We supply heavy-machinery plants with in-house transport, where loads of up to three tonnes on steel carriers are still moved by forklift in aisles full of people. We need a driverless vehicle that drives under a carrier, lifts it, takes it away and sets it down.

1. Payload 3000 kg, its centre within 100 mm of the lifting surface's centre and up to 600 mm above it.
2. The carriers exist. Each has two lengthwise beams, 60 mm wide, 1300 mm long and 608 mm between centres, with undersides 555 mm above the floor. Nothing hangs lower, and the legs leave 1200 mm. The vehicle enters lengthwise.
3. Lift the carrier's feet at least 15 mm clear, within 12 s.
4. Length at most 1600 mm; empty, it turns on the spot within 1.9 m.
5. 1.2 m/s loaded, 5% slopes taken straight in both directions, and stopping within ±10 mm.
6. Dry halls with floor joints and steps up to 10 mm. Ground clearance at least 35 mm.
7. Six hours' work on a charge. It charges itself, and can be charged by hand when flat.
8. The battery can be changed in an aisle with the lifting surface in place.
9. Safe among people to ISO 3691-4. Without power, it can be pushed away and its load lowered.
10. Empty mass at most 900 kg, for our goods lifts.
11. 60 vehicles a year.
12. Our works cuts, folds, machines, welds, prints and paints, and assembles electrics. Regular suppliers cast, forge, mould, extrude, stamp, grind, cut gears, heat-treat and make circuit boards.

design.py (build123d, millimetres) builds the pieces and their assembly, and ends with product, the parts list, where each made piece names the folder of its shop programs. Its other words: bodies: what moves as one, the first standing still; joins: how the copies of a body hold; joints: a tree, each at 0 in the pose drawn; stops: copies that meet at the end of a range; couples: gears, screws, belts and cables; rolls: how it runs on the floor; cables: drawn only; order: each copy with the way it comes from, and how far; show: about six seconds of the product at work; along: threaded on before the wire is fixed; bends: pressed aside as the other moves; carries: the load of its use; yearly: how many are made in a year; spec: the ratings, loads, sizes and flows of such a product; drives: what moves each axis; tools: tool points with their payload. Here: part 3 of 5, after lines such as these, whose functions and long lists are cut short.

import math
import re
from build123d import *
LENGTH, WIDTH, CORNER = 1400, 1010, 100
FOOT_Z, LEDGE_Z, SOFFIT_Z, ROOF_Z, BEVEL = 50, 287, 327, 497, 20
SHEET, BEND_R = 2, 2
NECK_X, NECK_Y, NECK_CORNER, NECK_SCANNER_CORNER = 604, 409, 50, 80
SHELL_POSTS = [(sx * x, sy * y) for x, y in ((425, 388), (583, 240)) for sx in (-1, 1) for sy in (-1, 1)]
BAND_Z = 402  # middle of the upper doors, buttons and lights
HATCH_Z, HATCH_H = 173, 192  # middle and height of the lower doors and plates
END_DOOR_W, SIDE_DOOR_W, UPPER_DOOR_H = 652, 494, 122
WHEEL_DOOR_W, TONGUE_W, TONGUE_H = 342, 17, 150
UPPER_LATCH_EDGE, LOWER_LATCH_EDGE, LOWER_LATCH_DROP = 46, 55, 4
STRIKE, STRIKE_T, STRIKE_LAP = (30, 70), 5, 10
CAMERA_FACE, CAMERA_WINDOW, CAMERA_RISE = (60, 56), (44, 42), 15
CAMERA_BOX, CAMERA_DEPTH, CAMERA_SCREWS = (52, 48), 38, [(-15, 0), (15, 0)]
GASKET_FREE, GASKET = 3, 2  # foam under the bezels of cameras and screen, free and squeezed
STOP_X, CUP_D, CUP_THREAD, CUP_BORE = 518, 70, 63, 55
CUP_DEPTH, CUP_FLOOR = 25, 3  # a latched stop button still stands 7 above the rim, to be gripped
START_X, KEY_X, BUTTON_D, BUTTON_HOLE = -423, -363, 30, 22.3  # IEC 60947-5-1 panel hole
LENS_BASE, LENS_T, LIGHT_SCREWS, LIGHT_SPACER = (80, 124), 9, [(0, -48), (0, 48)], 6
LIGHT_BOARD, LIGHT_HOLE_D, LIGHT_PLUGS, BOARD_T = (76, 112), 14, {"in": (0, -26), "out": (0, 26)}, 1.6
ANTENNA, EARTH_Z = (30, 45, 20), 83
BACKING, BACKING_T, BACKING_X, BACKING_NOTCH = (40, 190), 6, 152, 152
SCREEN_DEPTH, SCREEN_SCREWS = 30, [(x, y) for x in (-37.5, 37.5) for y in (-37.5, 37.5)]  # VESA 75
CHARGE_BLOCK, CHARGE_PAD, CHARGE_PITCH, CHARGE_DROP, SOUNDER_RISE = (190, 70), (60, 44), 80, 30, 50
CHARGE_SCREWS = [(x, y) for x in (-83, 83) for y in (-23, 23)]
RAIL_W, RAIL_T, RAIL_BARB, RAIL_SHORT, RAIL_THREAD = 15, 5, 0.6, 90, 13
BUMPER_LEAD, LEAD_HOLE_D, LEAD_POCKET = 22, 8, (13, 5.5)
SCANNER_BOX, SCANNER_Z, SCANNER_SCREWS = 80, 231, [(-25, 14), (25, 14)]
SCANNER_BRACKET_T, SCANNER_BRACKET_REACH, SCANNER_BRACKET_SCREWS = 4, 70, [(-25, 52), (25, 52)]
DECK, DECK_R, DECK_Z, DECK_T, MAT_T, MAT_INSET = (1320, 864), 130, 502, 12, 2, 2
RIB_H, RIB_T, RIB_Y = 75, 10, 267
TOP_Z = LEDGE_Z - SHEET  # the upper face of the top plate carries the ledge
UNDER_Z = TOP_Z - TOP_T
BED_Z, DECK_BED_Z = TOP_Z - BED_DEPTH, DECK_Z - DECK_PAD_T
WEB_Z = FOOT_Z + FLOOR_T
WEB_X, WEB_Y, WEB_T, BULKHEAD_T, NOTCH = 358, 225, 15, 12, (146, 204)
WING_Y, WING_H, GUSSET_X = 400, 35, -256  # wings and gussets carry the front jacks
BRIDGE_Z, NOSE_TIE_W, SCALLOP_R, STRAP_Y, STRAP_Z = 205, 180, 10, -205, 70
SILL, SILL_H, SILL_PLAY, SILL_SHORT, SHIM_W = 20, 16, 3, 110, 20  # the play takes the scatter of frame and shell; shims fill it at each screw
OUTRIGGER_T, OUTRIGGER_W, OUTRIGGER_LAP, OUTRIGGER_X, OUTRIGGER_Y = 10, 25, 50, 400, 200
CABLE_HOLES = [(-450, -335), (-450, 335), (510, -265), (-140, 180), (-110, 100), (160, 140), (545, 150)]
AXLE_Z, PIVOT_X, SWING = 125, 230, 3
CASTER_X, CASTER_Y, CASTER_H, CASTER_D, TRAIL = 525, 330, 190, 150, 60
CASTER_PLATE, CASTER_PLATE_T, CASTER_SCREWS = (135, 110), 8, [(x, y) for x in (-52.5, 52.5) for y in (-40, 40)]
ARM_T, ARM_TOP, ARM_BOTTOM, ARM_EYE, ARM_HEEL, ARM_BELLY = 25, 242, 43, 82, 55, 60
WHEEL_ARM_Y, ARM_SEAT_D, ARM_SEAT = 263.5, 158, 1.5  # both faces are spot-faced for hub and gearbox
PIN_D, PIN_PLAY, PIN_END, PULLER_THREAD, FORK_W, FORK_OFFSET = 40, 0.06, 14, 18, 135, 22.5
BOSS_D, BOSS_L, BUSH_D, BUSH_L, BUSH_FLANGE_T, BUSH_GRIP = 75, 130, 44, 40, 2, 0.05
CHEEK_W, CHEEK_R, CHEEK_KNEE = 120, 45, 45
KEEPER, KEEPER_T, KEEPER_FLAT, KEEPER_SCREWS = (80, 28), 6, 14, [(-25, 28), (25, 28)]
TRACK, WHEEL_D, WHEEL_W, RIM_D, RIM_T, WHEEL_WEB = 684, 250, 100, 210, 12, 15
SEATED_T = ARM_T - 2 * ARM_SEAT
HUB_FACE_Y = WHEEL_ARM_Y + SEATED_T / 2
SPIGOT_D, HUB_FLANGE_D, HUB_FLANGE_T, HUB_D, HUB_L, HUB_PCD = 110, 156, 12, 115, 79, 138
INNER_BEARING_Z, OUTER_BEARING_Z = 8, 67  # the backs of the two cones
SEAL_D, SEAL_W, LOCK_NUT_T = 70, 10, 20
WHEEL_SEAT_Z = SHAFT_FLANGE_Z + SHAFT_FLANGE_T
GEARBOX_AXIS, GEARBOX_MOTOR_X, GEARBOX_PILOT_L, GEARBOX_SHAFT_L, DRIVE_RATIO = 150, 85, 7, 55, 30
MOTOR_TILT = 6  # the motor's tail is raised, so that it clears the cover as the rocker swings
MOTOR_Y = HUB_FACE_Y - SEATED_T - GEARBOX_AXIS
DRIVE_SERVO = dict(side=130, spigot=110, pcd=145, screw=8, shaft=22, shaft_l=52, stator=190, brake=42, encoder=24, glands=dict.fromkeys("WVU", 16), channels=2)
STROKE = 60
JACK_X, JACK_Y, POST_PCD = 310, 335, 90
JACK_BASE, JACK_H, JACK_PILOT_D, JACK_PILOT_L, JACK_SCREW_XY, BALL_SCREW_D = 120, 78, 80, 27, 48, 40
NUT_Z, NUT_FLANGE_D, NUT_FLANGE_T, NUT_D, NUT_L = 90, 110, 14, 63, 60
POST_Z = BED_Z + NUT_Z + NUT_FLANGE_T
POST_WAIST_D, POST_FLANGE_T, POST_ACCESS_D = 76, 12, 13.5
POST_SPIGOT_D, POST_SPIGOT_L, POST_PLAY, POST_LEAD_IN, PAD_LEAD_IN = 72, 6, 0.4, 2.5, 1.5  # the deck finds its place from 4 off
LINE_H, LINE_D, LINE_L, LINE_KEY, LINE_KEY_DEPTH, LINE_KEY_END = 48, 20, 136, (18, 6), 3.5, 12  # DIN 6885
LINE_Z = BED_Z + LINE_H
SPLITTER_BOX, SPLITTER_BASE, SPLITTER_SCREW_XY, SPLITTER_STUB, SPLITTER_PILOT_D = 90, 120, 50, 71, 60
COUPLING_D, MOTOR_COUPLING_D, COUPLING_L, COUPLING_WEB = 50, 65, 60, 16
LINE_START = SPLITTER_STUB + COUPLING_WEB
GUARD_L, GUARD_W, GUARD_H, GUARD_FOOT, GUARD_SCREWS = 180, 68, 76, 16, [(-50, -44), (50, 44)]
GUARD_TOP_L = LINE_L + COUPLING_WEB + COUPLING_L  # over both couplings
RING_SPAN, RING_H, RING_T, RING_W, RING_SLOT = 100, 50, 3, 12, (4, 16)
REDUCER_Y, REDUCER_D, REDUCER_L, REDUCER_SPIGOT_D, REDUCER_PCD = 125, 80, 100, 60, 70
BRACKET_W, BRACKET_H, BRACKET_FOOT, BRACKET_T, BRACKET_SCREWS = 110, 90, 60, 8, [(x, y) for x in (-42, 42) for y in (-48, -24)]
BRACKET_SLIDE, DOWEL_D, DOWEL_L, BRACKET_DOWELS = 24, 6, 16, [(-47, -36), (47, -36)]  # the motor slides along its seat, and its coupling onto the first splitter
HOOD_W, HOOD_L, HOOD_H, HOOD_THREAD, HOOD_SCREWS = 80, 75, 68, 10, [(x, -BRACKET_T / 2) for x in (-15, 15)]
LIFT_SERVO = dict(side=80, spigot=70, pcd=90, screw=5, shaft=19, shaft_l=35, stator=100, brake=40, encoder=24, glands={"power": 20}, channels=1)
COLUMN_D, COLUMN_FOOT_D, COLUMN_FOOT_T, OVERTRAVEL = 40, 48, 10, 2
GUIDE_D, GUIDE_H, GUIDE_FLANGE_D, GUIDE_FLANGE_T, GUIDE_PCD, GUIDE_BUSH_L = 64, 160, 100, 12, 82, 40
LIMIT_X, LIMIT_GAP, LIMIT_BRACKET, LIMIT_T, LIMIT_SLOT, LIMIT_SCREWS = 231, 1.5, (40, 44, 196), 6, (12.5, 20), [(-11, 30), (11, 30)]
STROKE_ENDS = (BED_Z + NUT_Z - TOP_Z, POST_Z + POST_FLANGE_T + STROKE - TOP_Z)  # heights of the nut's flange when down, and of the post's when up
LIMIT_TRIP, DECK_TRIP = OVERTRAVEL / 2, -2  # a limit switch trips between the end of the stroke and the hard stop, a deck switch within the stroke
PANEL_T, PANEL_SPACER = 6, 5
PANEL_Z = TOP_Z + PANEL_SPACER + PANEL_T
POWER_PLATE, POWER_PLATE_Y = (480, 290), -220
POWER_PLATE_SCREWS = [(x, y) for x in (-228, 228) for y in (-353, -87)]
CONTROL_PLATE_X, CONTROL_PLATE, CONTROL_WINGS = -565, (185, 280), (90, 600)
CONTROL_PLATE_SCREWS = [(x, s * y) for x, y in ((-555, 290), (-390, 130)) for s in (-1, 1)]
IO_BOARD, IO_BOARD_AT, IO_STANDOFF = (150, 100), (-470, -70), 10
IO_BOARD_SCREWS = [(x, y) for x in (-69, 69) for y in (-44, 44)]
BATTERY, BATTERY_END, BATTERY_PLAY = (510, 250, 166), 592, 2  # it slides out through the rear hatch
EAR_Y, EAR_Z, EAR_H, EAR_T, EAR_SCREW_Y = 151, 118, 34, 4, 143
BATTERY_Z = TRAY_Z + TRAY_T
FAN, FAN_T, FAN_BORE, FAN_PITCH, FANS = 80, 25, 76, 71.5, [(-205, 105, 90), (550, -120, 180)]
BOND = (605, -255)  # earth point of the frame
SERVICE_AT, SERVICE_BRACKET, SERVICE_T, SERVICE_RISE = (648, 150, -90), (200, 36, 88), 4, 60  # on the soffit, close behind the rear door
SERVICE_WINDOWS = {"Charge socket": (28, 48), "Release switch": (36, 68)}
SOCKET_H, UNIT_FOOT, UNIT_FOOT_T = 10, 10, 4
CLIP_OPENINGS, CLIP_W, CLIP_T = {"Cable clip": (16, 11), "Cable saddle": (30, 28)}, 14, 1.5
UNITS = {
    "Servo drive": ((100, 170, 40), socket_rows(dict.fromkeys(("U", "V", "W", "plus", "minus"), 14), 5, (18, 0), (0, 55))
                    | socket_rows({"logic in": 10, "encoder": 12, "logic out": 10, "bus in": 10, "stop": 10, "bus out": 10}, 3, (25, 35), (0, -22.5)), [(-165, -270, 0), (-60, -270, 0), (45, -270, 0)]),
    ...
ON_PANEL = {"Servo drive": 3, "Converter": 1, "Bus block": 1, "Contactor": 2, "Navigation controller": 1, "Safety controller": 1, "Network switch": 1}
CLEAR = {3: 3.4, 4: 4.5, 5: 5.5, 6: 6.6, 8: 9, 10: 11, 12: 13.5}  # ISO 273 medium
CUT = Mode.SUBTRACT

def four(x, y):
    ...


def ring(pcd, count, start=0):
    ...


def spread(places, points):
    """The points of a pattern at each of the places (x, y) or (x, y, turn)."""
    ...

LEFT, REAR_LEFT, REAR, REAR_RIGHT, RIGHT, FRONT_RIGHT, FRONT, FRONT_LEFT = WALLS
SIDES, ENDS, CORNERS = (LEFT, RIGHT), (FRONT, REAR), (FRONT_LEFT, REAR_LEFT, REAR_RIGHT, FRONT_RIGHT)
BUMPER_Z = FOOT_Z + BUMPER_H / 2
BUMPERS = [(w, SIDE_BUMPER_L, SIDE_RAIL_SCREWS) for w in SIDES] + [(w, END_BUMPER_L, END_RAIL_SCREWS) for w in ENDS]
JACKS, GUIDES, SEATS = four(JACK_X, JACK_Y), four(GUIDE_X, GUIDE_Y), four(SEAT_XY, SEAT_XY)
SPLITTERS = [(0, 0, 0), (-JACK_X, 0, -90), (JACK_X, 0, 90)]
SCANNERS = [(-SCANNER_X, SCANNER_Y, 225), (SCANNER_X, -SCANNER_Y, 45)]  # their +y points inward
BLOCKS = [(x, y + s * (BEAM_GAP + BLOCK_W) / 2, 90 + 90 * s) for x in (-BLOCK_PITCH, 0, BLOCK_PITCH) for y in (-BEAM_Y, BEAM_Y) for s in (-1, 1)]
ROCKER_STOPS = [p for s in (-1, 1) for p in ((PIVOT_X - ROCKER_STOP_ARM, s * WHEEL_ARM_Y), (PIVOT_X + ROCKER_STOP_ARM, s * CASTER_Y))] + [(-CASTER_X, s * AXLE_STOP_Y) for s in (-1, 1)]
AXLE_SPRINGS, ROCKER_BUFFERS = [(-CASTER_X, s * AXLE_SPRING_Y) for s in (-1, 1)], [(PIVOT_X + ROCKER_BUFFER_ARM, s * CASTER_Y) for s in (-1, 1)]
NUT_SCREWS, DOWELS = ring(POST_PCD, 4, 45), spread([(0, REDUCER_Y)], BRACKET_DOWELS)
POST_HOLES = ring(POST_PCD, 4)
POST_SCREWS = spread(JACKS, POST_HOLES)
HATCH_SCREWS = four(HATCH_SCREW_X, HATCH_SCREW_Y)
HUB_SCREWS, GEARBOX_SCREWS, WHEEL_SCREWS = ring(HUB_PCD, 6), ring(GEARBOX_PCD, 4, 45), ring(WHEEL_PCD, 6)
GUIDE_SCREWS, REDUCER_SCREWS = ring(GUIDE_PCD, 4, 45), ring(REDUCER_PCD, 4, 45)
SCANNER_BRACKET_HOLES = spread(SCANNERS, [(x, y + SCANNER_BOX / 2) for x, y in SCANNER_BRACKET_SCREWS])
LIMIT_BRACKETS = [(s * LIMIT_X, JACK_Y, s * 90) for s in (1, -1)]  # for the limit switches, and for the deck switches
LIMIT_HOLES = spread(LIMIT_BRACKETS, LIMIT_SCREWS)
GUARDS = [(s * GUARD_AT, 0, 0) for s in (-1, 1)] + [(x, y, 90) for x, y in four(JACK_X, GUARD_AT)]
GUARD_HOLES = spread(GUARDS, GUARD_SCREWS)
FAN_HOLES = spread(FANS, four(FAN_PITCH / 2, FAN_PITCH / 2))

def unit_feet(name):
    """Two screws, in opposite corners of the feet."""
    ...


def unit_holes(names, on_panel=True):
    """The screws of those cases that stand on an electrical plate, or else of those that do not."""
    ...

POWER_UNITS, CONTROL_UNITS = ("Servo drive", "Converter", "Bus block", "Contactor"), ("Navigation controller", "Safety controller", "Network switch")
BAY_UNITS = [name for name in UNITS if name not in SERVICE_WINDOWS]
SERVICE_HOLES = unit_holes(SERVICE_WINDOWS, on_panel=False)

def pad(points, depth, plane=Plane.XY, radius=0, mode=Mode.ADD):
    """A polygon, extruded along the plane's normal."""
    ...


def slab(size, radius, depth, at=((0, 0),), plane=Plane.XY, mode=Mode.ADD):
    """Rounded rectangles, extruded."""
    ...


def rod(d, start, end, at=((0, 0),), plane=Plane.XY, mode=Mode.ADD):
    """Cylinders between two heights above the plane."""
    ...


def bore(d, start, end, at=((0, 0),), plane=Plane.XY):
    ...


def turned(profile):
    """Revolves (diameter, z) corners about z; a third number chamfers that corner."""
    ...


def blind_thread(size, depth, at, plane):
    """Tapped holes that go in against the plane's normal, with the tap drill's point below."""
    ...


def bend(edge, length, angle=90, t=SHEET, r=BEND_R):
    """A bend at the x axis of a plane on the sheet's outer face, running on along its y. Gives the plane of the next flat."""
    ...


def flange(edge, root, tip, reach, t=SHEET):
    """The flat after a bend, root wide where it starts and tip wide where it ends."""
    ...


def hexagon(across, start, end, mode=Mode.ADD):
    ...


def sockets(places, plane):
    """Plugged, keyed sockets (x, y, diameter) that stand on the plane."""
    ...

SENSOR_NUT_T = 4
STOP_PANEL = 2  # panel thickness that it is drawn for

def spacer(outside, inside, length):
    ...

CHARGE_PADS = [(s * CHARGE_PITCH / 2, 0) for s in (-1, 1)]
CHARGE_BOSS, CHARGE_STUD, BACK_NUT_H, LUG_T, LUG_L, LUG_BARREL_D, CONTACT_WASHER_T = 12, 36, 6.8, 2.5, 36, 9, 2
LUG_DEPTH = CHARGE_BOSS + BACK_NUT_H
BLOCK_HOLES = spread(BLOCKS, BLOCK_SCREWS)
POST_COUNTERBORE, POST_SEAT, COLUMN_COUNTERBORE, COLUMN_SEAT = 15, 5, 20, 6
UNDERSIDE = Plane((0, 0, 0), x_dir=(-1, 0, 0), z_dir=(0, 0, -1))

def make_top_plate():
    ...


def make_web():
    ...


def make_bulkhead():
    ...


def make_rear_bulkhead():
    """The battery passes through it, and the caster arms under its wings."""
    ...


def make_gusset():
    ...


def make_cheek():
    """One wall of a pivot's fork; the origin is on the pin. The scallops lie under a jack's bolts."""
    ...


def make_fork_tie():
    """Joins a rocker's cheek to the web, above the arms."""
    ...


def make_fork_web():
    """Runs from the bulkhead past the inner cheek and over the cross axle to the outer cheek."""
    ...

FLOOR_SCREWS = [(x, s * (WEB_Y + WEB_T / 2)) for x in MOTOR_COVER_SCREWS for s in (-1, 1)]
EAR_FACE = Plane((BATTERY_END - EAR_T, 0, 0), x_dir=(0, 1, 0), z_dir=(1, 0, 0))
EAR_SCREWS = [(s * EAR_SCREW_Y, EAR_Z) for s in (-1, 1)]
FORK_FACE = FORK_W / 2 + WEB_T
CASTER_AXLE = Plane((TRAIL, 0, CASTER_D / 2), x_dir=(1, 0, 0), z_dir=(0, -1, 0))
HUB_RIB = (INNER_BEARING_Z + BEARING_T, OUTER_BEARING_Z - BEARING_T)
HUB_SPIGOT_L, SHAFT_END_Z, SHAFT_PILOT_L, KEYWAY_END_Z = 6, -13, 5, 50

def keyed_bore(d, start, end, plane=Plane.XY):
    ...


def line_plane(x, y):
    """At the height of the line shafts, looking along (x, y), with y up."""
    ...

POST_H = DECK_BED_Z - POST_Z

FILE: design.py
def make_nut_post():
    """Screwed to the nut's flange through the wide holes in its upper flange, which carries the deck and locates it by a spigot."""
    with BuildPart() as post:
        turned([(NUT_D, 0, 1), (NUT_FLANGE_D - 2, 0, 1), (NUT_FLANGE_D - 2, POST_FLANGE_T), (POST_WAIST_D, POST_FLANGE_T), (POST_WAIST_D, POST_H - POST_FLANGE_T),
                (NUT_FLANGE_D - 2, POST_H - POST_FLANGE_T), (NUT_FLANGE_D - 2, POST_H, 1), (POST_SPIGOT_D, POST_H),
                (POST_SPIGOT_D, POST_H + POST_SPIGOT_L, POST_LEAD_IN), (NUT_D, POST_H + POST_SPIGOT_L, 0.5)])
        bore(CLEAR[8], 0, POST_FLANGE_T, NUT_SCREWS)
        bore(POST_ACCESS_D, POST_H - POST_FLANGE_T, POST_H, NUT_SCREWS)
        bore(8, POST_H - POST_FLANGE_T, POST_H, POST_HOLES)
    return post.part


LINE_KEYS = [(0, LINE_KEY_END), (0, LINE_L - LINE_KEY_END)]


def line_shaft(keys):
    """Along z from 0, with its keyways toward +y."""
    d = LINE_D - 0.02
    with BuildPart() as shaft:
        turned([(0, 0), (d, 0, 0.8), (d, LINE_L, 0.8), (0, LINE_L)])
        with BuildSketch(Plane.XZ.offset(LINE_KEY_DEPTH - LINE_D / 2)):
            with Locations(*keys):
                SlotOverall(*LINE_KEY, rotation=90)
        extrude(amount=-LINE_KEY_DEPTH, mode=CUT)
    return shaft.part


def make_line_shaft():
    return line_shaft(LINE_KEYS)


def make_jack_shaft():
    """Its outer end has no key: the jack is turned to its height, then the half shell clamps it (60 N m, against 21 at most)."""
    return line_shaft(LINE_KEYS[:1])


def make_line_key():
    with BuildPart() as key:
        with BuildSketch():
            SlotOverall(*LINE_KEY)
        extrude(amount=LINE_KEY[1])
    return key.part


def jaw_coupling(d, slit_ends):
    """About z, with keyed clamp hubs."""
    end = COUPLING_L / 2
    turned([(0, -end), (d, -end, 1), (d, -6), (d - 3, -6), (d - 3, 6), (d, 6), (d, end, 1), (0, end)])
    for s in (-1, 1):
        keyed_bore(LINE_D, s * (COUPLING_WEB - 1) / 2, s * end)
    for s in slit_ends:
        slab((1.5, d / 2), 0, -s * 18, [(0, -d / 4)], Plane.XY.offset(s * end), CUT)


def make_motor_coupling():
    with BuildPart() as coupling:
        jaw_coupling(MOTOR_COUPLING_D, (-1, 1))
    return coupling.part


SHELL_START, SHELL_SCREWS = (COUPLING_WEB - 1) / 2, [(s * 16.5, (COUPLING_L + COUPLING_WEB) / 4) for s in (-1, 1)]


def make_coupling():
    """The hub toward +z lies open upward (+y), so that a line shaft drops in between two gearboxes that are bolted down."""
    with BuildPart() as coupling:
        jaw_coupling(COUPLING_D, (-1,))
        slab((2 * COUPLING_D, COUPLING_D), 0, COUPLING_L, [(0, COUPLING_D / 2 - 0.5)], Plane.XY.offset(SHELL_START), CUT)
        bore(6, 0, 12, SHELL_SCREWS, Plane.XZ)
    return coupling.part


def make_coupling_shell():
    """Closes the open hub."""
    start, end = SHELL_START + 0.5, COUPLING_L / 2
    with BuildPart() as shell:
        turned([(0, start), (COUPLING_D, start), (COUPLING_D, end, 1), (0, end)])
        keyed_bore(LINE_D, start, end)
        slab((2 * COUPLING_D, COUPLING_D), 0, COUPLING_L, [(0, 0.5 - COUPLING_D / 2)], mode=CUT)
        bore(11, -8, -COUPLING_D, SHELL_SCREWS, Plane.XZ)
        rod(10, -7, -14, SHELL_SCREWS, Plane.XZ)
        rod(6, -2, 10, SHELL_SCREWS, Plane.XZ)
    return shell.part


def make_shaft_guard():
    """A hat over one line shaft and its couplings, with slots for a cable ring."""
    edge_r = SHEET + BEND_R
    flat = GUARD_W / 2 - edge_r
    with BuildPart() as guard:
        slab((GUARD_TOP_L, 2 * flat), 0, -SHEET, plane=Plane.XY.offset(GUARD_H))
        for s in (-1, 1):
            wall = flange(bend(Plane((0, s * flat, GUARD_H), x_dir=(s, 0, 0), z_dir=(0, 0, 1)), GUARD_TOP_L), GUARD_TOP_L, GUARD_L, GUARD_H - 2 * edge_r)
            flange(bend(Plane(wall.location * Pos(0, 0, -SHEET) * Rot(0, 180, 0)), GUARD_L), GUARD_L, GUARD_L, GUARD_FOOT)
        slab(RING_SLOT, 1, -SHEET, [(s * RING_SPAN / 2, 0) for s in (-1, 1)], Plane.XY.offset(GUARD_H), CUT)
        bore(CLEAR[4], 0, SHEET, GUARD_SCREWS)
    return guard.part


def make_cable_ring():
    """Snaps over the cables that cross a guard, whose top is z = 0."""
    inner, outer, barb = (RING_SPAN - RING_T) / 2, (RING_SPAN + RING_T) / 2, (RING_SPAN + RING_SLOT[0]) / 2 + 0.6
    leg = [(outer, 2), (outer + 3, 2), (outer + 3, 0), (outer, 0), (outer, -SHEET), (barb, -SHEET), (inner + 1, -SHEET - 4), (inner, -SHEET - 4), (inner, RING_H - 3), (inner - 3, RING_H)]
    half = [(outer - 5, RING_H + RING_T), (outer, RING_H - 2)] + leg
    with BuildPart() as hoop:
        pad(half + [(-x, z) for x, z in reversed(half)], RING_W, Plane.XZ.offset(-RING_W / 2))
    return hoop.part


GUIDE_STOP_Z = COLUMN_FOOT_T + STROKE + 2 * OVERTRAVEL


def make_guide_housing():
    """The column's foot travels in the wide bore: its end is the upper hard stop, the top plate the lower one."""
    with BuildPart() as housing:
        turned([(COLUMN_FOOT_D + 4, 0, 1), (GUIDE_FLANGE_D, 0, 1), (GUIDE_FLANGE_D, GUIDE_FLANGE_T), (GUIDE_D, GUIDE_FLANGE_T, 1), (GUIDE_D, GUIDE_H, 1), (BUSH_D, GUIDE_H, 1),
                (BUSH_D, GUIDE_H - 2 * GUIDE_BUSH_L), (COLUMN_D + 1, GUIDE_H - 2 * GUIDE_BUSH_L), (COLUMN_D + 1, GUIDE_STOP_Z), (COLUMN_FOOT_D + 4, GUIDE_STOP_Z)])
        bore(CLEAR[8], 0, GUIDE_FLANGE_T, GUIDE_SCREWS)
    return housing.part


def make_guide_bush():
    """Drawn free: its wall of 2 closes to the column's nominal size in the housing."""
    with BuildPart() as bush:
        turned([(COLUMN_D + BUSH_GRIP, 0, 0.4), (BUSH_D + BUSH_GRIP, 0, 0.6), (BUSH_D + BUSH_GRIP, GUIDE_BUSH_L, 0.6), (COLUMN_D + BUSH_GRIP, GUIDE_BUSH_L, 0.4)])
    return bush.part


COLUMN_L, COLUMN_THREAD = DECK_BED_Z - BED_Z - OVERTRAVEL, 25


def make_guide_column():
    d = COLUMN_D - 0.06
    with BuildPart() as column:
        turned([(0, 0), (COLUMN_FOOT_D, 0, 1), (COLUMN_FOOT_D, COLUMN_FOOT_T), (d, COLUMN_FOOT_T), (d, COLUMN_L, 1.5), (0, COLUMN_L)])
        blind_thread(12, COLUMN_THREAD, [(0, 0)], Plane.XY.offset(COLUMN_L))
    return column.part


def make_limit_bracket():
    """Its upright's outer face is y = 0. The slots set the heights of the switches, their nuts the gap."""
    (width, foot, height), t, r = LIMIT_BRACKET, LIMIT_T, LIMIT_T + 1
    with BuildPart() as bracket:
        slab((width, foot - t - r), 0, t, [(0, (foot + t + r) / 2)])
        flange(bend(Plane((0, t + r, 0), x_dir=(1, 0, 0), z_dir=(0, 0, -1)), width, 90, t, r), width, width, height - t - r, t)
        bore(CLEAR[6], 0, t, LIMIT_SCREWS)
        slab(LIMIT_SLOT, 6.2, -t, [(0, z) for z in STROKE_ENDS], Plane.XZ, CUT)
    return bracket.part


LIMIT_REACH, LIMIT_L = JACK_X - NUT_FLANGE_D / 2 - LIMIT_GAP - LIMIT_X, 45


def proximity_switch():
    """Senses steel toward +z without touching it."""
    with BuildPart() as switch:
        turned([(0, LIMIT_REACH - LIMIT_L), (12, LIMIT_REACH - LIMIT_L, 1), (12, LIMIT_REACH, 0.6), (0, LIMIT_REACH)])
    return switch.part


def make_limit_switch():
    return proximity_switch()


def make_deck_switch():
    return proximity_switch()


# ======================================================================== electrics
def make_power_plate():
    with BuildPart() as plate:
        slab(POWER_PLATE, 5, PANEL_T, [(0, POWER_PLATE_Y)])
        bore(CLEAR[6], 0, PANEL_T, POWER_PLATE_SCREWS)
        bore(4, 0, PANEL_T, unit_holes(POWER_UNITS))
    return plate.part


IO_BOARD_HOLES = spread([IO_BOARD_AT], IO_BOARD_SCREWS)


def make_control_plate():
    with BuildPart() as plate:
        for size in (CONTROL_PLATE, CONTROL_WINGS):
            slab(size, 5, PANEL_T, [(CONTROL_PLATE_X + size[0] / 2, 0)])
        bore(CLEAR[6], 0, PANEL_T, CONTROL_PLATE_SCREWS)
        bore(4, 0, PANEL_T, unit_holes(CONTROL_UNITS))
        bore(3, 0, PANEL_T, IO_BOARD_HOLES)
    return plate.part


def make_panel_spacer():
    return spacer(14, 6.4, PANEL_SPACER)


def make_io_board():
    with BuildPart() as board:
        slab(IO_BOARD, 0, BOARD_T)
        bore(3.2, 0, BOARD_T, IO_BOARD_SCREWS)
    return board.part


def make_board_standoff():
    with BuildPart() as standoff:
        hexagon(5.5, 0, IO_STANDOFF)
        rod(3, 0, -6)
        bore(3, IO_STANDOFF, IO_STANDOFF - 7)
    return standoff.part

def unit_case(name, fins=False):
    (w, l, h), plugs, _ = UNITS[name]
    with BuildPart() as case:
        slab((w, l - 2 * UNIT_FOOT), 4, h)
        chamfer(case.edges().group_by(Axis.Z)[-1], 1.5)
        slab((w, l), 2, UNIT_FOOT_T)
        if fins:
            slab((12, 4), 0, h, [(s * w / 2, y) for s in (-1, 1) for y in range(-60, 61, 15)], Plane.XY.offset(UNIT_FOOT_T), CUT)
        bore(CLEAR[4], 0, UNIT_FOOT_T, unit_feet(name))
        sockets(plugs.values(), Plane.XY.offset(h))
    return case.part


def make_servo_drive():
    return unit_case("Servo drive", fins=True)


def make_converter():
    return unit_case("Converter", fins=True)


def make_bus_block():
    return unit_case("Bus block")


def make_brake_chopper():
    return unit_case("Brake chopper", fins=True)


def make_contactor():
    return unit_case("Contactor")


def make_main_fuse():
    return unit_case("Main fuse")


def make_converter_fuse():
    return unit_case("Converter fuse")


def make_lift_relay():
    """Without current its contacts take the lift motor off its drive and put it on three resistors."""
    return unit_case("Lift relay")


def make_power_relay():
    return unit_case("Power relay")


def make_tilt_sensor():
    return unit_case("Tilt sensor")


SERVICE_FACE = Plane((0, 0, SERVICE_RISE), x_dir=(0, 0, 1), z_dir=(0, -1, 0))


def make_service_bracket():
    """Charge socket and release switch are screwed to the face y = 0, and look through it at the rear door. A hand on them stays under the fixed roof."""
    (width, foot, height), t, r = SERVICE_BRACKET, SERVICE_T, SERVICE_T + 1
    with BuildPart() as bracket:
        slab((width, foot - t - r), 0, t, [(0, (foot + t + r) / 2)])
        flange(bend(Plane((0, t + r, 0), x_dir=(1, 0, 0), z_dir=(0, 0, -1)), width, 90, t, r), width, width, height - t - r, t)
        for name, window in SERVICE_WINDOWS.items():
            slab(window, 4, -t, [p[:2] for p in UNITS[name][2]], SERVICE_FACE, CUT)
        bore(4, 0, -t, SERVICE_HOLES, SERVICE_FACE)
    return bracket.part


def make_charge_socket():
    """Takes the 50 A plug of a hand charger from -z, when the battery is too flat to dock."""
    with BuildPart() as socket:
        add(unit_case("Charge socket"))
        slab((16, 37), 2, 25, mode=CUT)
    return socket.part


SPINDLE_D, SPINDLE_L, SPINDLE_COLLAR, RELEASE_NOSE = 10, 15, (14, 3), 6
ISOLATOR_KNOB = Plane((0, 25, UNITS["Isolator"][0][2]))
RELEASE_KNOB = Plane((0, -15, -RELEASE_NOSE), x_dir=(1, 0, 0), z_dir=(0, 0, -1))


def spindle_seat(plane):
    bore(SPINDLE_D + 0.1, 0, -SPINDLE_L, plane=plane)
    bore(SPINDLE_COLLAR[0] + 0.2, SPINDLE_COLLAR[1] + 0.1 - SPINDLE_L, -SPINDLE_L, plane=plane)


def switch_knob(d):
    with BuildPart() as knob:
        rod(d, 0.1, 8)
        slab((10, d), 3, 12, plane=Plane.XY.offset(8))
        rod(SPINDLE_D, 8, 0.05 - SPINDLE_L)
        rod(SPINDLE_COLLAR[0], SPINDLE_COLLAR[1] - SPINDLE_L, 0.05 - SPINDLE_L)
    return knob.part


def make_isolator():
    with BuildPart() as case:
        add(unit_case("Isolator"))
        spindle_seat(ISOLATOR_KNOB)
    return case.part


def make_isolator_knob():
    return switch_knob(40)


def make_release_switch():
    """The inlet beside its knob takes 24 V from outside when the robot has none."""
    with BuildPart() as case:
        add(unit_case("Release switch"))
        rod(32, 0, -RELEASE_NOSE, plane=RELEASE_KNOB)
        spindle_seat(RELEASE_KNOB)
        sockets([(0, 22, 12)], UNDERSIDE)
    return case.part


def make_release_knob():
    """One way it latches and frees the wheels; the other way it frees the lift as long as it is held."""
    return switch_knob(30)


def make_navigation_controller():
    return unit_case("Navigation controller", fins=True)


def make_safety_controller():
    return unit_case("Safety controller")


def make_network_switch():
    return unit_case("Network switch")


BATTERY_FACE = Plane((0, 0, 0), x_dir=(0, 1, 0), z_dir=(1, 0, 0))
BATTERY_SOCKETS = {"plus": (90, 135, 18), "minus": (90, 90, 18), "data": (90, 45, 12)}
BATTERY_EARS = [(y, z - BATTERY_Z) for y, z in EAR_SCREWS]


def make_battery():
    """Stands on z = 0. Its face, x = 0, looks at the rear hatch, with the sockets, a handle and two ears."""
    with BuildPart() as case:
        Box(*BATTERY, align=(Align.MAX, Align.CENTER, Align.MIN))
        chamfer(case.edges().group_by(Axis.X)[0] + case.edges().filter_by(Axis.X), 3)
        slab((2 * EAR_Y, EAR_H), 4, -EAR_T, [(0, EAR_Z - BATTERY_Z)], BATTERY_FACE)
        bore(CLEAR[6], 0, -EAR_T, BATTERY_EARS, BATTERY_FACE)
        slab((84, 130), 12, 10, [(0, -20)], Plane.XY.offset(BATTERY[2] / 2 + 10))  # handle
        slab((32, 110), 3, 10, [(16, -20)], Plane.XY.offset(BATTERY[2] / 2 + 10), CUT)
        sockets(BATTERY_SOCKETS.values(), BATTERY_FACE)
    return case.part


FAN_SOCKET = Plane((FAN / 2, 0, 15), x_dir=(0, 1, 0), z_dir=(1, 0, 0))


def make_fan():
    with BuildPart() as fan:
        slab((FAN, FAN), 4, FAN_T)
        bore(FAN_BORE, 0, FAN_T - 2)
        with BuildSketch(Plane.XY.offset(FAN_T)):
            for d in (FAN_BORE - 1, FAN_BORE - 14, FAN_BORE - 27):
                Circle(d / 2)
                Circle(d / 2 - 5, mode=CUT)
            for turn in (0, 90):
                Rectangle(FAN, 3, rotation=turn, mode=CUT)
        extrude(amount=-2, dir=(0, 0, 1), mode=CUT)
        rod(35, 4, FAN_T)
        with Locations(*[Rot(0, 0, 360 * k / 7) * Pos(25, 0, 12) * Rot(40, 0, 0) for k in range(7)]):
            Box(22, 14, 1.2)
        bore(4.3, 0, FAN_T, four(FAN_PITCH / 2, FAN_PITCH / 2))
        sockets([(0, 0, 8)], FAN_SOCKET)
    return fan.part


def cable_holder(name):
    """An adhesive foot on z = 0 with a latched hoop; the cables run along x."""
    width, height = CLIP_OPENINGS[name]
    with BuildPart() as clip:
        slab((CLIP_W, width + 2 * CLIP_T), 2, CLIP_T)
        slab((width + 2 * CLIP_T, height + 2 * CLIP_T), 1, 6, [(0, height / 2 + CLIP_T)], Plane.YZ.offset(-3))
        slab((width, height), 1, 6, [(0, height / 2 + CLIP_T)], Plane.YZ.offset(-3), CUT)
    return clip.part


def make_cable_clip():
    return cable_holder("Cable clip")


def make_cable_saddle():
    return cable_holder("Cable saddle")


# ======================================================================== screws and nuts: the head bears on z = 0, the shank points to -z
KEY_SIZE = {3: 2.5, 4: 3, 5: 4, 6: 5, 8: 6, 10: 8, 12: 10}


def shank(d, length):
    return [(0, -length), (d, -length, min(0.12 * d, 0.6))]


def cap_screw(d, length, low=False):
    """ISO 4762, or with the low head of DIN 7984."""
    head, high = {3: 5.5, 4: 7, 5: 8.5, 6: 10, 8: 13, 10: 16, 12: 18}[d], d / 2 + 1 if low else d
    with BuildPart() as screw:
        turned(shank(d, length) + [(d, 0), (head, 0), (head, high, d / 10), (0, high)])
        hexagon(KEY_SIZE[d] - 2 * low, high / 2, high, CUT)
    return screw.part


def hex_bolt(d, length):
    """ISO 4017."""
    with BuildPart() as bolt:
        turned(shank(d, length) + [(d, 0), (0, 0)])
        hexagon(1.6 * d, 0, 0.64 * d)
    return bolt.part


def button_screw(d, length):
    """ISO 7380."""
    head, high = {5: 9.5, 6: 10.5, 8: 14}[d], 0.55 * d
    with BuildPart() as screw:
        turned(shank(d, length) + [(d, 0), (head, 0), (head, 0.15 * high), (0.85 * head, 0.55 * high), (0.55 * head, high), (0, high)])
        hexagon(KEY_SIZE[d] - 1, high / 3, high, CUT)
    return screw.part


def countersunk_screw(d, length):
    """ISO 10642; z = 0 is the top of the head."""
    with BuildPart() as screw:
        turned(shank(d, length) + [(d, -0.62 * d), (2.24 * d, 0), (0, 0)])
        hexagon(0.64 * d, -0.4 * d, 0, CUT)
    return screw.part


def make_contact_nut():
    """ISO 7040 M8."""
    with BuildPart() as nut:
        hexagon(13, 0, 6.8)
        turned([(0, 6.8), (12.2, 6.8), (10.4, 9.2), (0, 9.2)])
        bore(8, 0, 9.2)
    return nut.part


def make_earth_nut():
    """DIN 1587 M8."""
    with BuildPart() as nut:
        rod(12.3, 6.4, 16)
        fillet(nut.edges().group_by(Axis.Z)[-1], 6)
        hexagon(13, 0, 6.4)
        bore(8, 0, 9.6)
    return nut.part


# ======================================================================== places
FLIP, HERE = Rot(180, 0, 0), Location()
X, Y, Z = Vector(1, 0, 0), Vector(0, 1, 0), Vector(0, 0, 1)


def on(wall, x, y, z=0):
    return wall.location * Pos(x, y, z)


def frame(origin, x_dir, z_dir):
    return Plane(origin, x_dir=x_dir, z_dir=z_dir).location


def level(places, z):
    """Places (x, y) or (x, y, turn) at one height."""
    return [Pos(p[0], p[1], z) * Rot(0, 0, p[2] if len(p) > 2 else 0) for p in places]


def each(frames, points=((0, 0),), z=0, turn=HERE):
    return [f * Pos(x, y, z) * turn for f in frames for x, y in points]


def normal(place):
    return place.z_axis.direction


PIVOTS = [frame((PIVOT_X, s * (CASTER_Y - FORK_OFFSET), AXLE_Z), X * -s, Y * s) for s in (-1, 1)] + [frame((-CASTER_X, 0, AXLE_Z), -Y, -X)]
MOTOR_WAY = X.rotate(Axis.Y, MOTOR_TILT)  # from a drive motor toward its gearbox
HUBS = [frame((0, s * HUB_FACE_Y, AXLE_Z), MOTOR_WAY, Y * s) for s in (-1, 1)]
GEARBOXES = each(HUBS, z=-SEATED_T)
DRIVE_MOTORS = [frame(Vector(0, s * MOTOR_Y, AXLE_Z) - MOTOR_WAY * GEARBOX_MOTOR_X, (Y * s).cross(MOTOR_WAY), MOTOR_WAY) for s in (-1, 1)]  # sockets outward
BEARINGS = [h * p for h in HUBS for p in (Pos(0, 0, HUB_RIB[0]) * FLIP, Pos(0, 0, HUB_RIB[1]))]
CASTER_PLATES = level([(x, y, 90 * (x < 0)) for x, y in four(CASTER_X, CASTER_Y)], 0)
CASTER_FORKS = level([(x, y, 180 * (x < 0)) for x, y in four(CASTER_X, CASTER_Y)], 0)
JACK_PLACES = level([(x, y, 180 * (y < 0)) for x, y in JACKS], BED_Z)
SPLITTER_PLACES, GUIDE_PLACES = level(SPLITTERS, BED_Z), level(GUIDES, BED_Z)
LINES = [Pos(x, 0, BED_Z) * line_plane(*way).location * Pos(0, 0, LINE_START)
         for x, way in ((0, (-1, 0)), (0, (1, 0)), (-JACK_X, (0, -1)), (-JACK_X, (0, 1)), (JACK_X, (0, -1)), (JACK_X, (0, 1)))]
COUPLINGS = [line * p for line in LINES for p in (Pos(0, 0, -COUPLING_WEB / 2), Pos(0, 0, LINE_L + COUPLING_WEB / 2) * Rot(0, 180, 0))]
LINE_KEY_COUNTS = (2, 2, 1, 1, 1, 1)
REDUCER = frame((0, REDUCER_Y, LINE_Z), X, -Y)
LIFT_MOTOR = REDUCER * Pos(0, 0, -REDUCER_L)
LIMITS, DECK_SWITCHES = ([frame((s * LIMIT_X, JACK_Y, TOP_Z + z + way * trip), Y, X * s) for z, way in zip(STROKE_ENDS, (-1, 1))] for s, trip in ((1, LIMIT_TRIP), (-1, DECK_TRIP)))
HOOD = Pos(0, REDUCER_Y, BED_Z + BRACKET_H)
SERVICE = level([SERVICE_AT], SOFFIT_Z + SHEET)[0]
SCANNER_PLACES = level(SCANNERS, SCANNER_Z)
HALF_TURN = [HERE, Rot(0, 0, 180)]
# doors: name, hinge edge, width of the opening, latch
DOORS = ([(f"{n} door", on(w, -END_DOOR_W / 2, BAND_Z), END_DOOR_W, (END_DOOR_W - UPPER_LATCH_EDGE, 0)) for n, w in zip(("front", "rear"), ENDS)]
         + [(f"{n} door", on(w, -SIDE_DOOR_W / 2, BAND_Z), SIDE_DOOR_W, (SIDE_DOOR_W - UPPER_LATCH_EDGE, 0)) for n, w in zip(("left", "right"), SIDES)]
         + [(f"{n} wheel door", on(w, -WHEEL_DOOR_W / 2 - TONGUE_W, HATCH_Z), WHEEL_DOOR_W + TONGUE_W, (WHEEL_DOOR_W + TONGUE_W - LOWER_LATCH_EDGE, -LOWER_LATCH_DROP))
            for n, w in zip(("left", "right"), SIDES)])
DOOR_PLACES = [d[1] for d in DOORS]
LATCHES = [place * Pos(*latch) for _, place, _, latch in DOORS]
CAMERAS = [place * Pos(width / 2, CAMERA_RISE, GASKET) for _, place, width, _ in DOORS[:4]]
STOPS = [on(w, s * STOP_X, BAND_Z) for w in SIDES for s in (-1, 1)]
STOP_SEATS = each(STOPS, z=-CUP_DEPTH)
LIGHTS = [on(w, 0, BAND_Z, -SHEET) for w in CORNERS]
LIGHT_BOARD_Z = -LENS_T - LIGHT_SPACER - BOARD_T
SCREEN_HATCH, CHARGE_HATCH = HATCHES = [on(w, 0, HATCH_Z) for w in ENDS]
TOUCHSCREEN, CHARGER = SCREEN_HATCH * Pos(0, 0, GASKET), CHARGE_HATCH * Pos(0, -CHARGE_DROP)
BUTTONS = [on(LEFT, START_X, BAND_Z), on(LEFT, KEY_X, BAND_Z), CHARGE_HATCH * Pos(0, SOUNDER_RISE)]
EDGES = [on(w, 0, BUMPER_Z) for w in SIDES + ENDS]
RAIL_SCREWS = [on(w, x, BUMPER_Z) for w, _, screws in BUMPERS for x in screws]
LUGS = each([CHARGER], CHARGE_PADS, -LUG_DEPTH, Rot(0, 180, 0))
EDGE_LEADS = [on(w, length / 2 - BUMPER_LEAD, BUMPER_Z) for w, length, _ in BUMPERS]
DECK_TOP = DECK_Z + DECK_T


def holders(host, facing, level, along, *places):
    """Cable holders on a flat face that looks along an axis: its level on that axis, the way the cables run, and the two other coordinates of each."""
    axis = [abs(c) for c in facing].index(1)
    return [(host, (*p[:axis], level, *p[axis:]), facing, along) for p in places]


CLIPS = {
    "Cable clip": [
        *holders("Left panel-1", -Z, ROOF_Z - SHEET, X, (-520, -421), (-305, -421), (-160, -421), (30, -421), (305, -421), (515, -421)),
        *holders("Lower shell-1", -Z, TOP_Z, X, (-450, -482), (-240, -482), (-30, -477), (180, -482), (495, -482), (-520, 482), (-250, 436), (0, 436), (250, 436), (500, 436)),
        *holders("Lower shell-1", -X, LENGTH / 2 - SHEET, Y, (-380, 170)),
        *holders("Lower shell-1", -X, LENGTH / 2 - SHEET, Z, (BOND[1], 205)),
        *holders("Neck-1", Y, -(NECK_Y - SHEET), X, (-450, 298), (-130, 298), (55, 298), (205, 298)),
        *holders("Right panel-1", -Z, ROOF_Z - SHEET, X, (-520, 421), (-225, 421), (-30, 421), (225, 421), (520, 421)),
        *holders("Soffit-1", Z, SOFFIT_Z + SHEET, X, (-530, 430), (-280, -430), (-185, 430), (-90, 430), (-45, -430), (185, 430), (270, -430)),
        *holders("Soffit-1", Z, SOFFIT_Z + SHEET, Y, (-616, -160), (-612, -40), (-612, 160), (-612, 350), (621, 290)),
        *holders("Top plate-1", -Z, UNDER_Z, X, (380, 50), (-580, 108), (-520, -400), (-590, 317), (-497, 317)),
        *holders("Top plate-1", -Z, UNDER_Z, Y, (-433, 200)),
        *holders("Top plate-1", Z, TOP_Z, Y, (-165, 290), (155, 290)),
    ],
    "Cable saddle": [
        *holders("End door-1", X, -(LENGTH / 2 - SHEET), Y, (210, 417)),
        *holders("End door-2", -X, LENGTH / 2 - SHEET, Y, (-210, 417)),
        *holders("Lower shell-1", -Z, TOP_Z, X, (-660, -400), (645, 400)),
        *[clip for s in (-1, 1) for clip in holders("Lower shell-1", -Y * s, s * (WIDTH / 2 - SHEET), Z, (-s * 582, 180)) + holders("Lower shell-1", -X * s, s * (LENGTH / 2 - SHEET), Z, (s * 387, 180))],
        *holders("Side door-1", Y, -(WIDTH / 2 - SHEET), X, (-130, 417)),
        *holders("Side door-2", -Y, WIDTH / 2 - SHEET, X, (130, 417)),
        *holders("Neck-1", X, -(NECK_X - SHEET), Y, (-20, 309), (170, 309)),
        *holders("Soffit-1", Z, SOFFIT_Z + SHEET, X, (-645, 235), (-80, 462), (90, 462)),
        *holders("Soffit-1", Z, SOFFIT_Z + SHEET, Y, (-177, -450), (607, -350), (621, -215), (621, -45), (621, 30)),
        *holders("Top plate-1", -Z, UNDER_Z, Y, (-150, -20)),
        *holders("Top plate-1", -Z, UNDER_Z, X, (450, 145)),
        *holders("Top plate-1", Z, TOP_Z, Y, (-65, 250)),
        *holders("Coupling guard-1", Z, HOOD.position.Z + SHEET, X, (0, 70), (0, 105)),
    ],
}
UNIT_PLACES = {name: level(places[:ON_PANEL.get(name, 0)], PANEL_Z) + level(places[ON_PANEL.get(name, 0):], TOP_Z) for name, (_, _, places) in UNITS.items()}
UNIT_PLACES |= {name: [SERVICE * SERVICE_FACE.location * place for place in level(UNITS[name][2], 0)] for name in SERVICE_WINDOWS}

AT = {
    # frame
    "Top plate": [Pos(0, 0, UNDER_Z)],
    "Web": [frame((0, y, 0), X, -Y) for y in (-WEB_Y, WEB_Y + WEB_T)],
    "Bulkhead": [frame((-WEB_X - BULKHEAD_T, 0, 0), Y, X)],
    "Rear bulkhead": [frame((WEB_X, 0, 0), Y, X)],
    "Gusset": [frame((GUSSET_X - s * BULKHEAD_T / 2, 0, 0), Y * s, X * s) for s in (-1, 1)],
    "Cheek": each(PIVOTS, z=FORK_W / 2) + each(PIVOTS[2:], z=-FORK_FACE),
    "Fork tie": [frame((PIVOT_X - CHEEK_W / 2, p.position.Y, 0), Y, X) for p in PIVOTS[:2]],
    "Fork web": [frame((0, y, 0), X, -Y) for y in (-CHEEK_W / 2, CHEEK_W / 2 + BULKHEAD_T)],
    "Nose tie": [Pos(0, 0, WEB_Z)],
    "Rocker stop": level(ROCKER_STOPS, UNDER_Z),
    "Outrigger": [on(w, s * x + OUTRIGGER_T / 2, 0, -SHEET - SILL_PLAY) * Rot(0, -90, 0) for walls, x in ((SIDES, OUTRIGGER_X), (ENDS, OUTRIGGER_Y)) for w in walls for s in (-1, 1)],
    "Side sill": each(EDGES[:2], z=-SHEET - SILL_PLAY - SILL / 2),
    "End sill": each(EDGES[2:], z=-SHEET - SILL_PLAY - SILL / 2),
    "Motor cover": [Pos(0, 0, FOOT_Z)],
    "Battery tray": [HERE],
    "Floor screw": each([HERE], FLOOR_SCREWS, FOOT_Z, FLIP),
    "Cable bush": level(CABLE_HOLES, TOP_Z),
    "Earthing strap": [Pos(WEB_X, STRAP_Y)],
    "Strap screw": [frame((WEB_X - 3, STRAP_Y, STRAP_Z), Y, -X)],
    # suspension
    "Caster arm": [frame((PIVOT_X, s * CASTER_Y + ARM_T / 2, AXLE_Z), X, -Y) for s in (-1, 1)],
    "Wheel arm": [frame((PIVOT_X, s * WHEEL_ARM_Y + ARM_T / 2, AXLE_Z), X, -Y) for s in (-1, 1)],
    "Cross axle": each(PIVOTS[2:], z=-ARM_T / 2),
    "Axle spring": level(AXLE_SPRINGS, UNDER_Z),
    "Rocker buffer": level(ROCKER_BUFFERS, UNDER_Z),
    "Pivot boss": PIVOTS,
    "Pivot bush": [p * t * Pos(0, 0, BOSS_L / 2) for p in PIVOTS for t in (HERE, FLIP)],
    "Pivot pin": PIVOTS,
    "Keeper plate": each(PIVOTS, z=FORK_FACE),
    "Keeper screw": each(PIVOTS, KEEPER_SCREWS, FORK_FACE + KEEPER_T),
    "Caster pad": level([(x, y, math.copysign(90, y) * (x < 0)) for x, y in four(CASTER_X, CASTER_Y)], CASTER_H),
    "Caster plate": CASTER_PLATES,
    "Caster fork": CASTER_FORKS,
    "Caster wheel": [f * CASTER_AXLE.location * t for f in CASTER_FORKS for t in (HERE, FLIP)],
    "Caster screw": each(CASTER_PLATES, CASTER_SCREWS, CASTER_H - CASTER_PLATE_T, FLIP),
    # wheel drives
    "Hub housing": HUBS,
    "Hub screw": each(HUBS, HUB_SCREWS, HUB_FLANGE_T),
    "Bearing cup": BEARINGS,
    "Bearing cone": BEARINGS,
    "Hub seal": each(HUBS, z=HUB_L - SEAL_W),
    "Wheel shaft": HUBS,
    "Lock nut": each(HUBS, z=INNER_BEARING_Z - LOCK_NUT_T),
    "Wheel core": HUBS,
    "Tyre": HUBS,
    "Shaft cap": each(HUBS, z=WHEEL_SEAT_Z + SHAFT_PILOT_L - 1),
    "Wheel screw": each(HUBS, WHEEL_SCREWS, WHEEL_SEAT_Z + WHEEL_WEB),
    "Drive gearbox": GEARBOXES,
    "Drive gearbox output": GEARBOXES,
    "Drive gearbox input": DRIVE_MOTORS,
    "Gearbox screw": each(GEARBOXES, GEARBOX_SCREWS, -12, FLIP),
    "Drive stator": DRIVE_MOTORS,
    "Drive rotor": DRIVE_MOTORS,
    "Drive brake": DRIVE_MOTORS,
    "Drive encoder": DRIVE_MOTORS,
    "Drive motor screw": each(DRIVE_MOTORS, ring(DRIVE_SERVO["pcd"], 4, 45), -10, FLIP),
    # lift
    "Lift stator": [LIFT_MOTOR],
    "Lift rotor": [LIFT_MOTOR],
    "Lift brake": [LIFT_MOTOR],
    "Lift encoder": [LIFT_MOTOR],
    "Lift motor screw": each([LIFT_MOTOR], ring(LIFT_SERVO["pcd"], 4, 45), -10, FLIP),
    "Lift reducer": [REDUCER],
    "Lift reducer output": [REDUCER],
    "Lift reducer input": [LIFT_MOTOR],
    "Reducer screw": each([REDUCER], REDUCER_SCREWS, BRACKET_T),
    "Motor bracket": [Pos(0, REDUCER_Y, BED_Z)],
    "Bracket screw": each([Pos(0, REDUCER_Y, BED_Z)], BRACKET_SCREWS, BRACKET_T),
    "Bracket dowel": level(DOWELS, BED_Z + BRACKET_T - DOWEL_L),
    "Splitter": SPLITTER_PLACES,
    "Splitter shaft": [p * Rot(0, 0, turn) for p in SPLITTER_PLACES for turn in (0, 90, -90)],
    "Splitter screw": each(SPLITTER_PLACES, four(SPLITTER_SCREW_XY, SPLITTER_SCREW_XY), 10),
    "Line shaft": LINES[:2],
    "Jack shaft": LINES[2:],
    "Line key": [line * frame((0, LINE_D / 2 - LINE_KEY_DEPTH, z), Z, Y) for line, count in zip(LINES, LINE_KEY_COUNTS) for _, z in LINE_KEYS[:count]],
    "Coupling": COUPLINGS,
    "Coupling shell": COUPLINGS,
    "Motor coupling": each([REDUCER], z=REDUCER_Y - LINE_START + COUPLING_WEB / 2),
    "Shaft guard": level(GUARDS, TOP_Z),
    "Cable ring": level(GUARDS, TOP_Z + GUARD_H),
    "Coupling guard": [HOOD],
    "Guard screw": level(GUARD_HOLES, TOP_Z + SHEET) + each([HOOD], HOOD_SCREWS, SHEET),
    "Jack case": JACK_PLACES,
    "Jack input": JACK_PLACES,
    "Jack screw": JACK_PLACES,
    "Jack nut": JACK_PLACES,
    "Jack bolt": each(JACK_PLACES, four(JACK_SCREW_XY, JACK_SCREW_XY), 14),
    "Nut post": level(JACKS, POST_Z),
    "Nut screw": each(level(JACKS, POST_Z), NUT_SCREWS, POST_FLANGE_T),
    "Post screw": level(POST_SCREWS, DECK_Z + POST_SEAT),
    "Guide housing": GUIDE_PLACES,
    "Guide bush": [g * Pos(0, 0, GUIDE_H - k * GUIDE_BUSH_L) for g in GUIDE_PLACES for k in (2, 1)],
    "Guide column": each(GUIDE_PLACES, z=OVERTRAVEL),
    "Guide screw": each(GUIDE_PLACES, GUIDE_SCREWS, GUIDE_FLANGE_T),
    "Column screw": level(GUIDES, DECK_Z + COLUMN_SEAT),
    "Limit bracket": level(LIMIT_BRACKETS, TOP_Z),
    "Limit bracket screw": level(LIMIT_HOLES, TOP_Z + LIMIT_T),
    "Limit switch": LIMITS,
    "Deck switch": DECK_SWITCHES,
    "Sensor nut": [s * Pos(0, 0, z) for s in LIMITS + DECK_SWITCHES for z in (0, -LIMIT_T - SENSOR_NUT_T)] + [on(REAR_LEFT, 0, BAND_Z, -SHEET - SENSOR_NUT_T)],
    # deck
    "Deck plate": [Pos(0, 0, DECK_Z)],
    "Post pad": each([HERE], JACKS, DECK_Z, FLIP),
    "Column pad": each([HERE], GUIDES, DECK_Z, FLIP),
    "Long rib": [frame((0, s * RIB_Y + RIB_T / 2, DECK_Z), X, -Y) for s in (-1, 1)],
    "Cross rib": [frame((x - RIB_T / 2, 0, DECK_Z), Y, X) for x in (-JACK_X, 0, JACK_X)],
    "Deck skirt": each(HALF_TURN, z=DECK_Z - RIB_H),
    "Deck mat": [Pos(0, 0, DECK_TOP)],
    "Block": level(BLOCKS, DECK_TOP),
    "Block screw": each([HERE], BLOCK_HOLES, DECK_Z, FLIP),
    "Seat plug": level(SEATS, DECK_TOP),
    # shells
    "Lower shell": [HERE],
    "Neck": each(HALF_TURN, z=LEDGE_Z),
    "Left panel": [LEFT.location],
    "Right panel": [RIGHT.location],
    "End panel": [w.location for w in ENDS],
    "Corner panel": [w.location for w in CORNERS if w != REAR_LEFT],
    "Antenna panel": [REAR_LEFT.location],
    "Soffit": [Pos(0, 0, SOFFIT_Z)],
    "Shell post": level(SHELL_POSTS, LEDGE_Z),
    "Shell screw": level(SHELL_POSTS, SOFFIT_Z + SHEET),
    "End door": DOOR_PLACES[:2],
    "Side door": DOOR_PLACES[2:4],
    "Wheel door": DOOR_PLACES[4:],
    "Hinge base": DOOR_PLACES,
    "Hinge leaf": DOOR_PLACES,
    "Door strike": [place * Pos(width + STRIKE[0] / 2 - STRIKE_LAP, latch[1], -SHEET - STRIKE_T) for _, place, width, latch in DOORS],
    "Latch body": LATCHES,
    "Latch clamp": LATCHES,
    "Latch handle": LATCHES,
    "Latch cam": LATCHES,
    "Camera": CAMERAS,
    "Camera window": CAMERAS,
    "Camera gasket": each(CAMERAS, z=-GASKET),
    "Camera clamp": each(CAMERAS, z=-CAMERA_DEPTH - SHEET, turn=FLIP),
    "Camera screw": each(CAMERAS, CAMERA_SCREWS, -CAMERA_DEPTH - SHEET, FLIP),
    "Stop cup": STOPS,
    "Cup nut": each(STOPS, z=-SHEET - 7),
    "Stop body": STOP_SEATS,
    "Stop head": STOP_SEATS,
    "Stop nut": each(STOP_SEATS, z=STOP_PANEL - CUP_FLOOR),
    "Stop contacts": STOP_SEATS,
    "Start button": BUTTONS[:1],
    "Key switch": BUTTONS[1:2],
    "Key barrel": BUTTONS[1:2],
    "Sounder": BUTTONS[2:],
    "Button nut": each(BUTTONS, z=-SHEET - 3),
    "Light lens": LIGHTS,
    "Light spacer": each(LIGHTS, LIGHT_SCREWS, -LENS_T - LIGHT_SPACER),
    "Light board": each(LIGHTS, z=LIGHT_BOARD_Z),
    "Light screw": each(LIGHTS, LIGHT_SCREWS, LIGHT_BOARD_Z, FLIP),
    "Antenna": [on(REAR_LEFT, 0, BAND_Z)],
    "Earth screw": [on(REAR_LEFT, 0, EARTH_Z, -SHEET) * FLIP],
    "Earth nut": [on(REAR_LEFT, 0, EARTH_Z)],
    "Bond screw": [Pos(*BOND, UNDER_Z) * FLIP],
    "Hatch backing": [h * t * Pos(BACKING_X, 0, -SHEET - BACKING_T) for h in HATCHES for t in HALF_TURN],
    "Hatch screw": each(HATCHES, HATCH_SCREWS),
    "Screen plate": [SCREEN_HATCH],
    "Touchscreen": [TOUCHSCREEN],
    "Touchscreen glass": [TOUCHSCREEN],
    "Screen gasket": [SCREEN_HATCH],
    "Screen clamp": each([TOUCHSCREEN], z=-SCREEN_DEPTH - SHEET, turn=FLIP),
    "Screen screw": each([TOUCHSCREEN], SCREEN_SCREWS, -SCREEN_DEPTH - SHEET, FLIP),
    "Charge plate": [CHARGE_HATCH],
    "Charge block": [CHARGER],
    "Charge contact": each([CHARGER], CHARGE_PADS),
    "Back nut": each([CHARGER], CHARGE_PADS, -CHARGE_BOSS, FLIP),
    "Contact lug": LUGS,
    "Contact washer": each(LUGS, z=LUG_T),
    "Contact nut": each(LUGS, z=LUG_T + CONTACT_WASHER_T),
    "Charge block screw": each([CHARGER], CHARGE_SCREWS, -SHEET, FLIP),
    "Side rail": EDGES[:2],
    "End rail": EDGES[2:],
    "Sill shim": each(RAIL_SCREWS, z=-SHEET),
    "Rail screw": each(RAIL_SCREWS, z=RAIL_T),
    "Side bumper": EDGES[:2],
    "End bumper": EDGES[2:],
    "Strain relief": EDGE_LEADS,
    "Scanner": SCANNER_PLACES,
    "Scanner head": SCANNER_PLACES,
    "Scanner bracket": each(SCANNER_PLACES, [(0, SCANNER_BOX / 2)], UNDER_Z - SCANNER_Z),
    "Scanner screw": [s * frame((x, SCANNER_BOX / 2 + SCANNER_BRACKET_T, z), X, Y) for s in SCANNER_PLACES for x, z in SCANNER_SCREWS],

    "Scanner bracket screw": each([HERE], SCANNER_BRACKET_HOLES, UNDER_Z - SCANNER_BRACKET_T, FLIP),
    # electrics
    "Battery": [Pos(BATTERY_END, 0, BATTERY_Z)],
    "Battery screw": each([EAR_FACE.location], EAR_SCREWS, EAR_T),
    "Power plate": [Pos(0, 0, PANEL_Z - PANEL_T)],
    "Control plate": [Pos(0, 0, PANEL_Z - PANEL_T)],
    "Panel spacer": level(POWER_PLATE_SCREWS + CONTROL_PLATE_SCREWS, TOP_Z),
    "Panel screw": level(POWER_PLATE_SCREWS + CONTROL_PLATE_SCREWS, PANEL_Z),
    **UNIT_PLACES,
    "Isolator knob": [UNIT_PLACES["Isolator"][0] * ISOLATOR_KNOB.location],
    "Release knob": [UNIT_PLACES["Release switch"][0] * RELEASE_KNOB.location],
    "Service bracket": [SERVICE],
    "Service screw": each([SERVICE * SERVICE_FACE.location], SERVICE_HOLES, UNIT_FOOT_T),
    "Unit screw": level(unit_holes(POWER_UNITS) + unit_holes(CONTROL_UNITS), PANEL_Z + UNIT_FOOT_T) + level(unit_holes(BAY_UNITS, on_panel=False), TOP_Z + UNIT_FOOT_T),
    "Board standoff": level(IO_BOARD_HOLES, PANEL_Z),
    "IO board": level([IO_BOARD_AT], PANEL_Z + IO_STANDOFF),
    "Board screw": level(IO_BOARD_HOLES, PANEL_Z + IO_STANDOFF + BOARD_T),
    "Fan": level(FANS, TOP_Z),
    "Fan screw": level(FAN_HOLES, TOP_Z + FAN_T),
    **{name: [frame(at, along, facing) for _, at, facing, along in rows] for name, rows in CLIPS.items()},
}

# name: standard, diameter, length. Every screw in metal is set with medium thread locker; those of running gear and lift are grade 10.9.
SCREWS = {
    "Floor screw": ("ISO7380", 6, 16), "Battery screw": ("ISO4762", 6, 12), "Keeper screw": ("ISO4762", 8, 20), "Caster screw": ("ISO4017", 10, 20),
    "Hub screw": ("ISO4762", 10, 30), "Wheel screw": ("ISO4762", 12, 30), "Gearbox screw": ("ISO4762", 8, 30), "Drive motor screw": ("ISO4762", 8, 25),
    "Lift motor screw": ("ISO4762", 5, 20), "Reducer screw": ("ISO4762", 6, 20), "Bracket screw": ("ISO4762", 8, 16), "Splitter screw": ("ISO4762", 8, 20),
    "Jack bolt": ("ISO4762", 10, 25), "Nut screw": ("ISO4762", 8, 25), "Post screw": ("ISO4762", 8, 25), "Guide screw": ("ISO4762", 8, 20), "Column screw": ("DIN7984", 12, 35),
    "Limit bracket screw": ("ISO4762", 6, 16), "Block screw": ("ISO4762", 10, 25), "Shell screw": ("ISO4762", 6, 12), "Camera screw": ("ISO4762", 4, 10),
    "Earth screw": ("ISO4762", 8, 10), "Bond screw": ("ISO4762", 6, 10), "Hatch screw": ("ISO7380", 5, 8), "Charge block screw": ("ISO4762", 5, 12), "Rail screw": ("ISO10642", 5, 20),
    "Scanner screw": ("ISO4762", 5, 12), "Scanner bracket screw": ("ISO4762", 6, 12), "Panel screw": ("ISO4762", 6, 20), "Unit screw": ("ISO4762", 4, 10),
    "Board screw": ("ISO4762", 3, 6), "Fan screw": ("ISO4762", 4, 35), "Screen screw": ("ISO4762", 4, 10), "Light screw": ("ISO4762", 4, 16),
    "Guard screw": ("ISO4762", 4, 10), "Strap screw": ("ISO7380", 6, 12), "Service screw": ("ISO4762", 4, 8),
}


def screw(name):
    standard, d, length = SCREWS[name]
    if standard == "DIN7984":
        return cap_screw(d, length, low=True)
    return {"ISO4762": cap_screw, "ISO7380": button_screw, "ISO10642": countersunk_screw, "ISO4017": hex_bolt}[standard](d, length)


def placed(name, piece):
    return [place * piece for place in AT[name]]


if __name__ == "__main__":
    assembly = Compound(children=[
        *placed("Top plate", make_top_plate()),  # Top plate
        *placed("Web", make_web()),  # Web
        *placed("Bulkhead", make_bulkhead()),  # Bulkhead
        *placed("Rear bulkhead", make_rear_bulkhead()),  # Rear bulkhead
        *placed("Gusset", make_gusset()),  # Gusset
        *placed("Cheek", make_cheek()),  # Cheek
        *placed("Fork tie", make_fork_tie()),  # Fork tie
        *placed("Fork web", make_fork_web()),  # Fork web
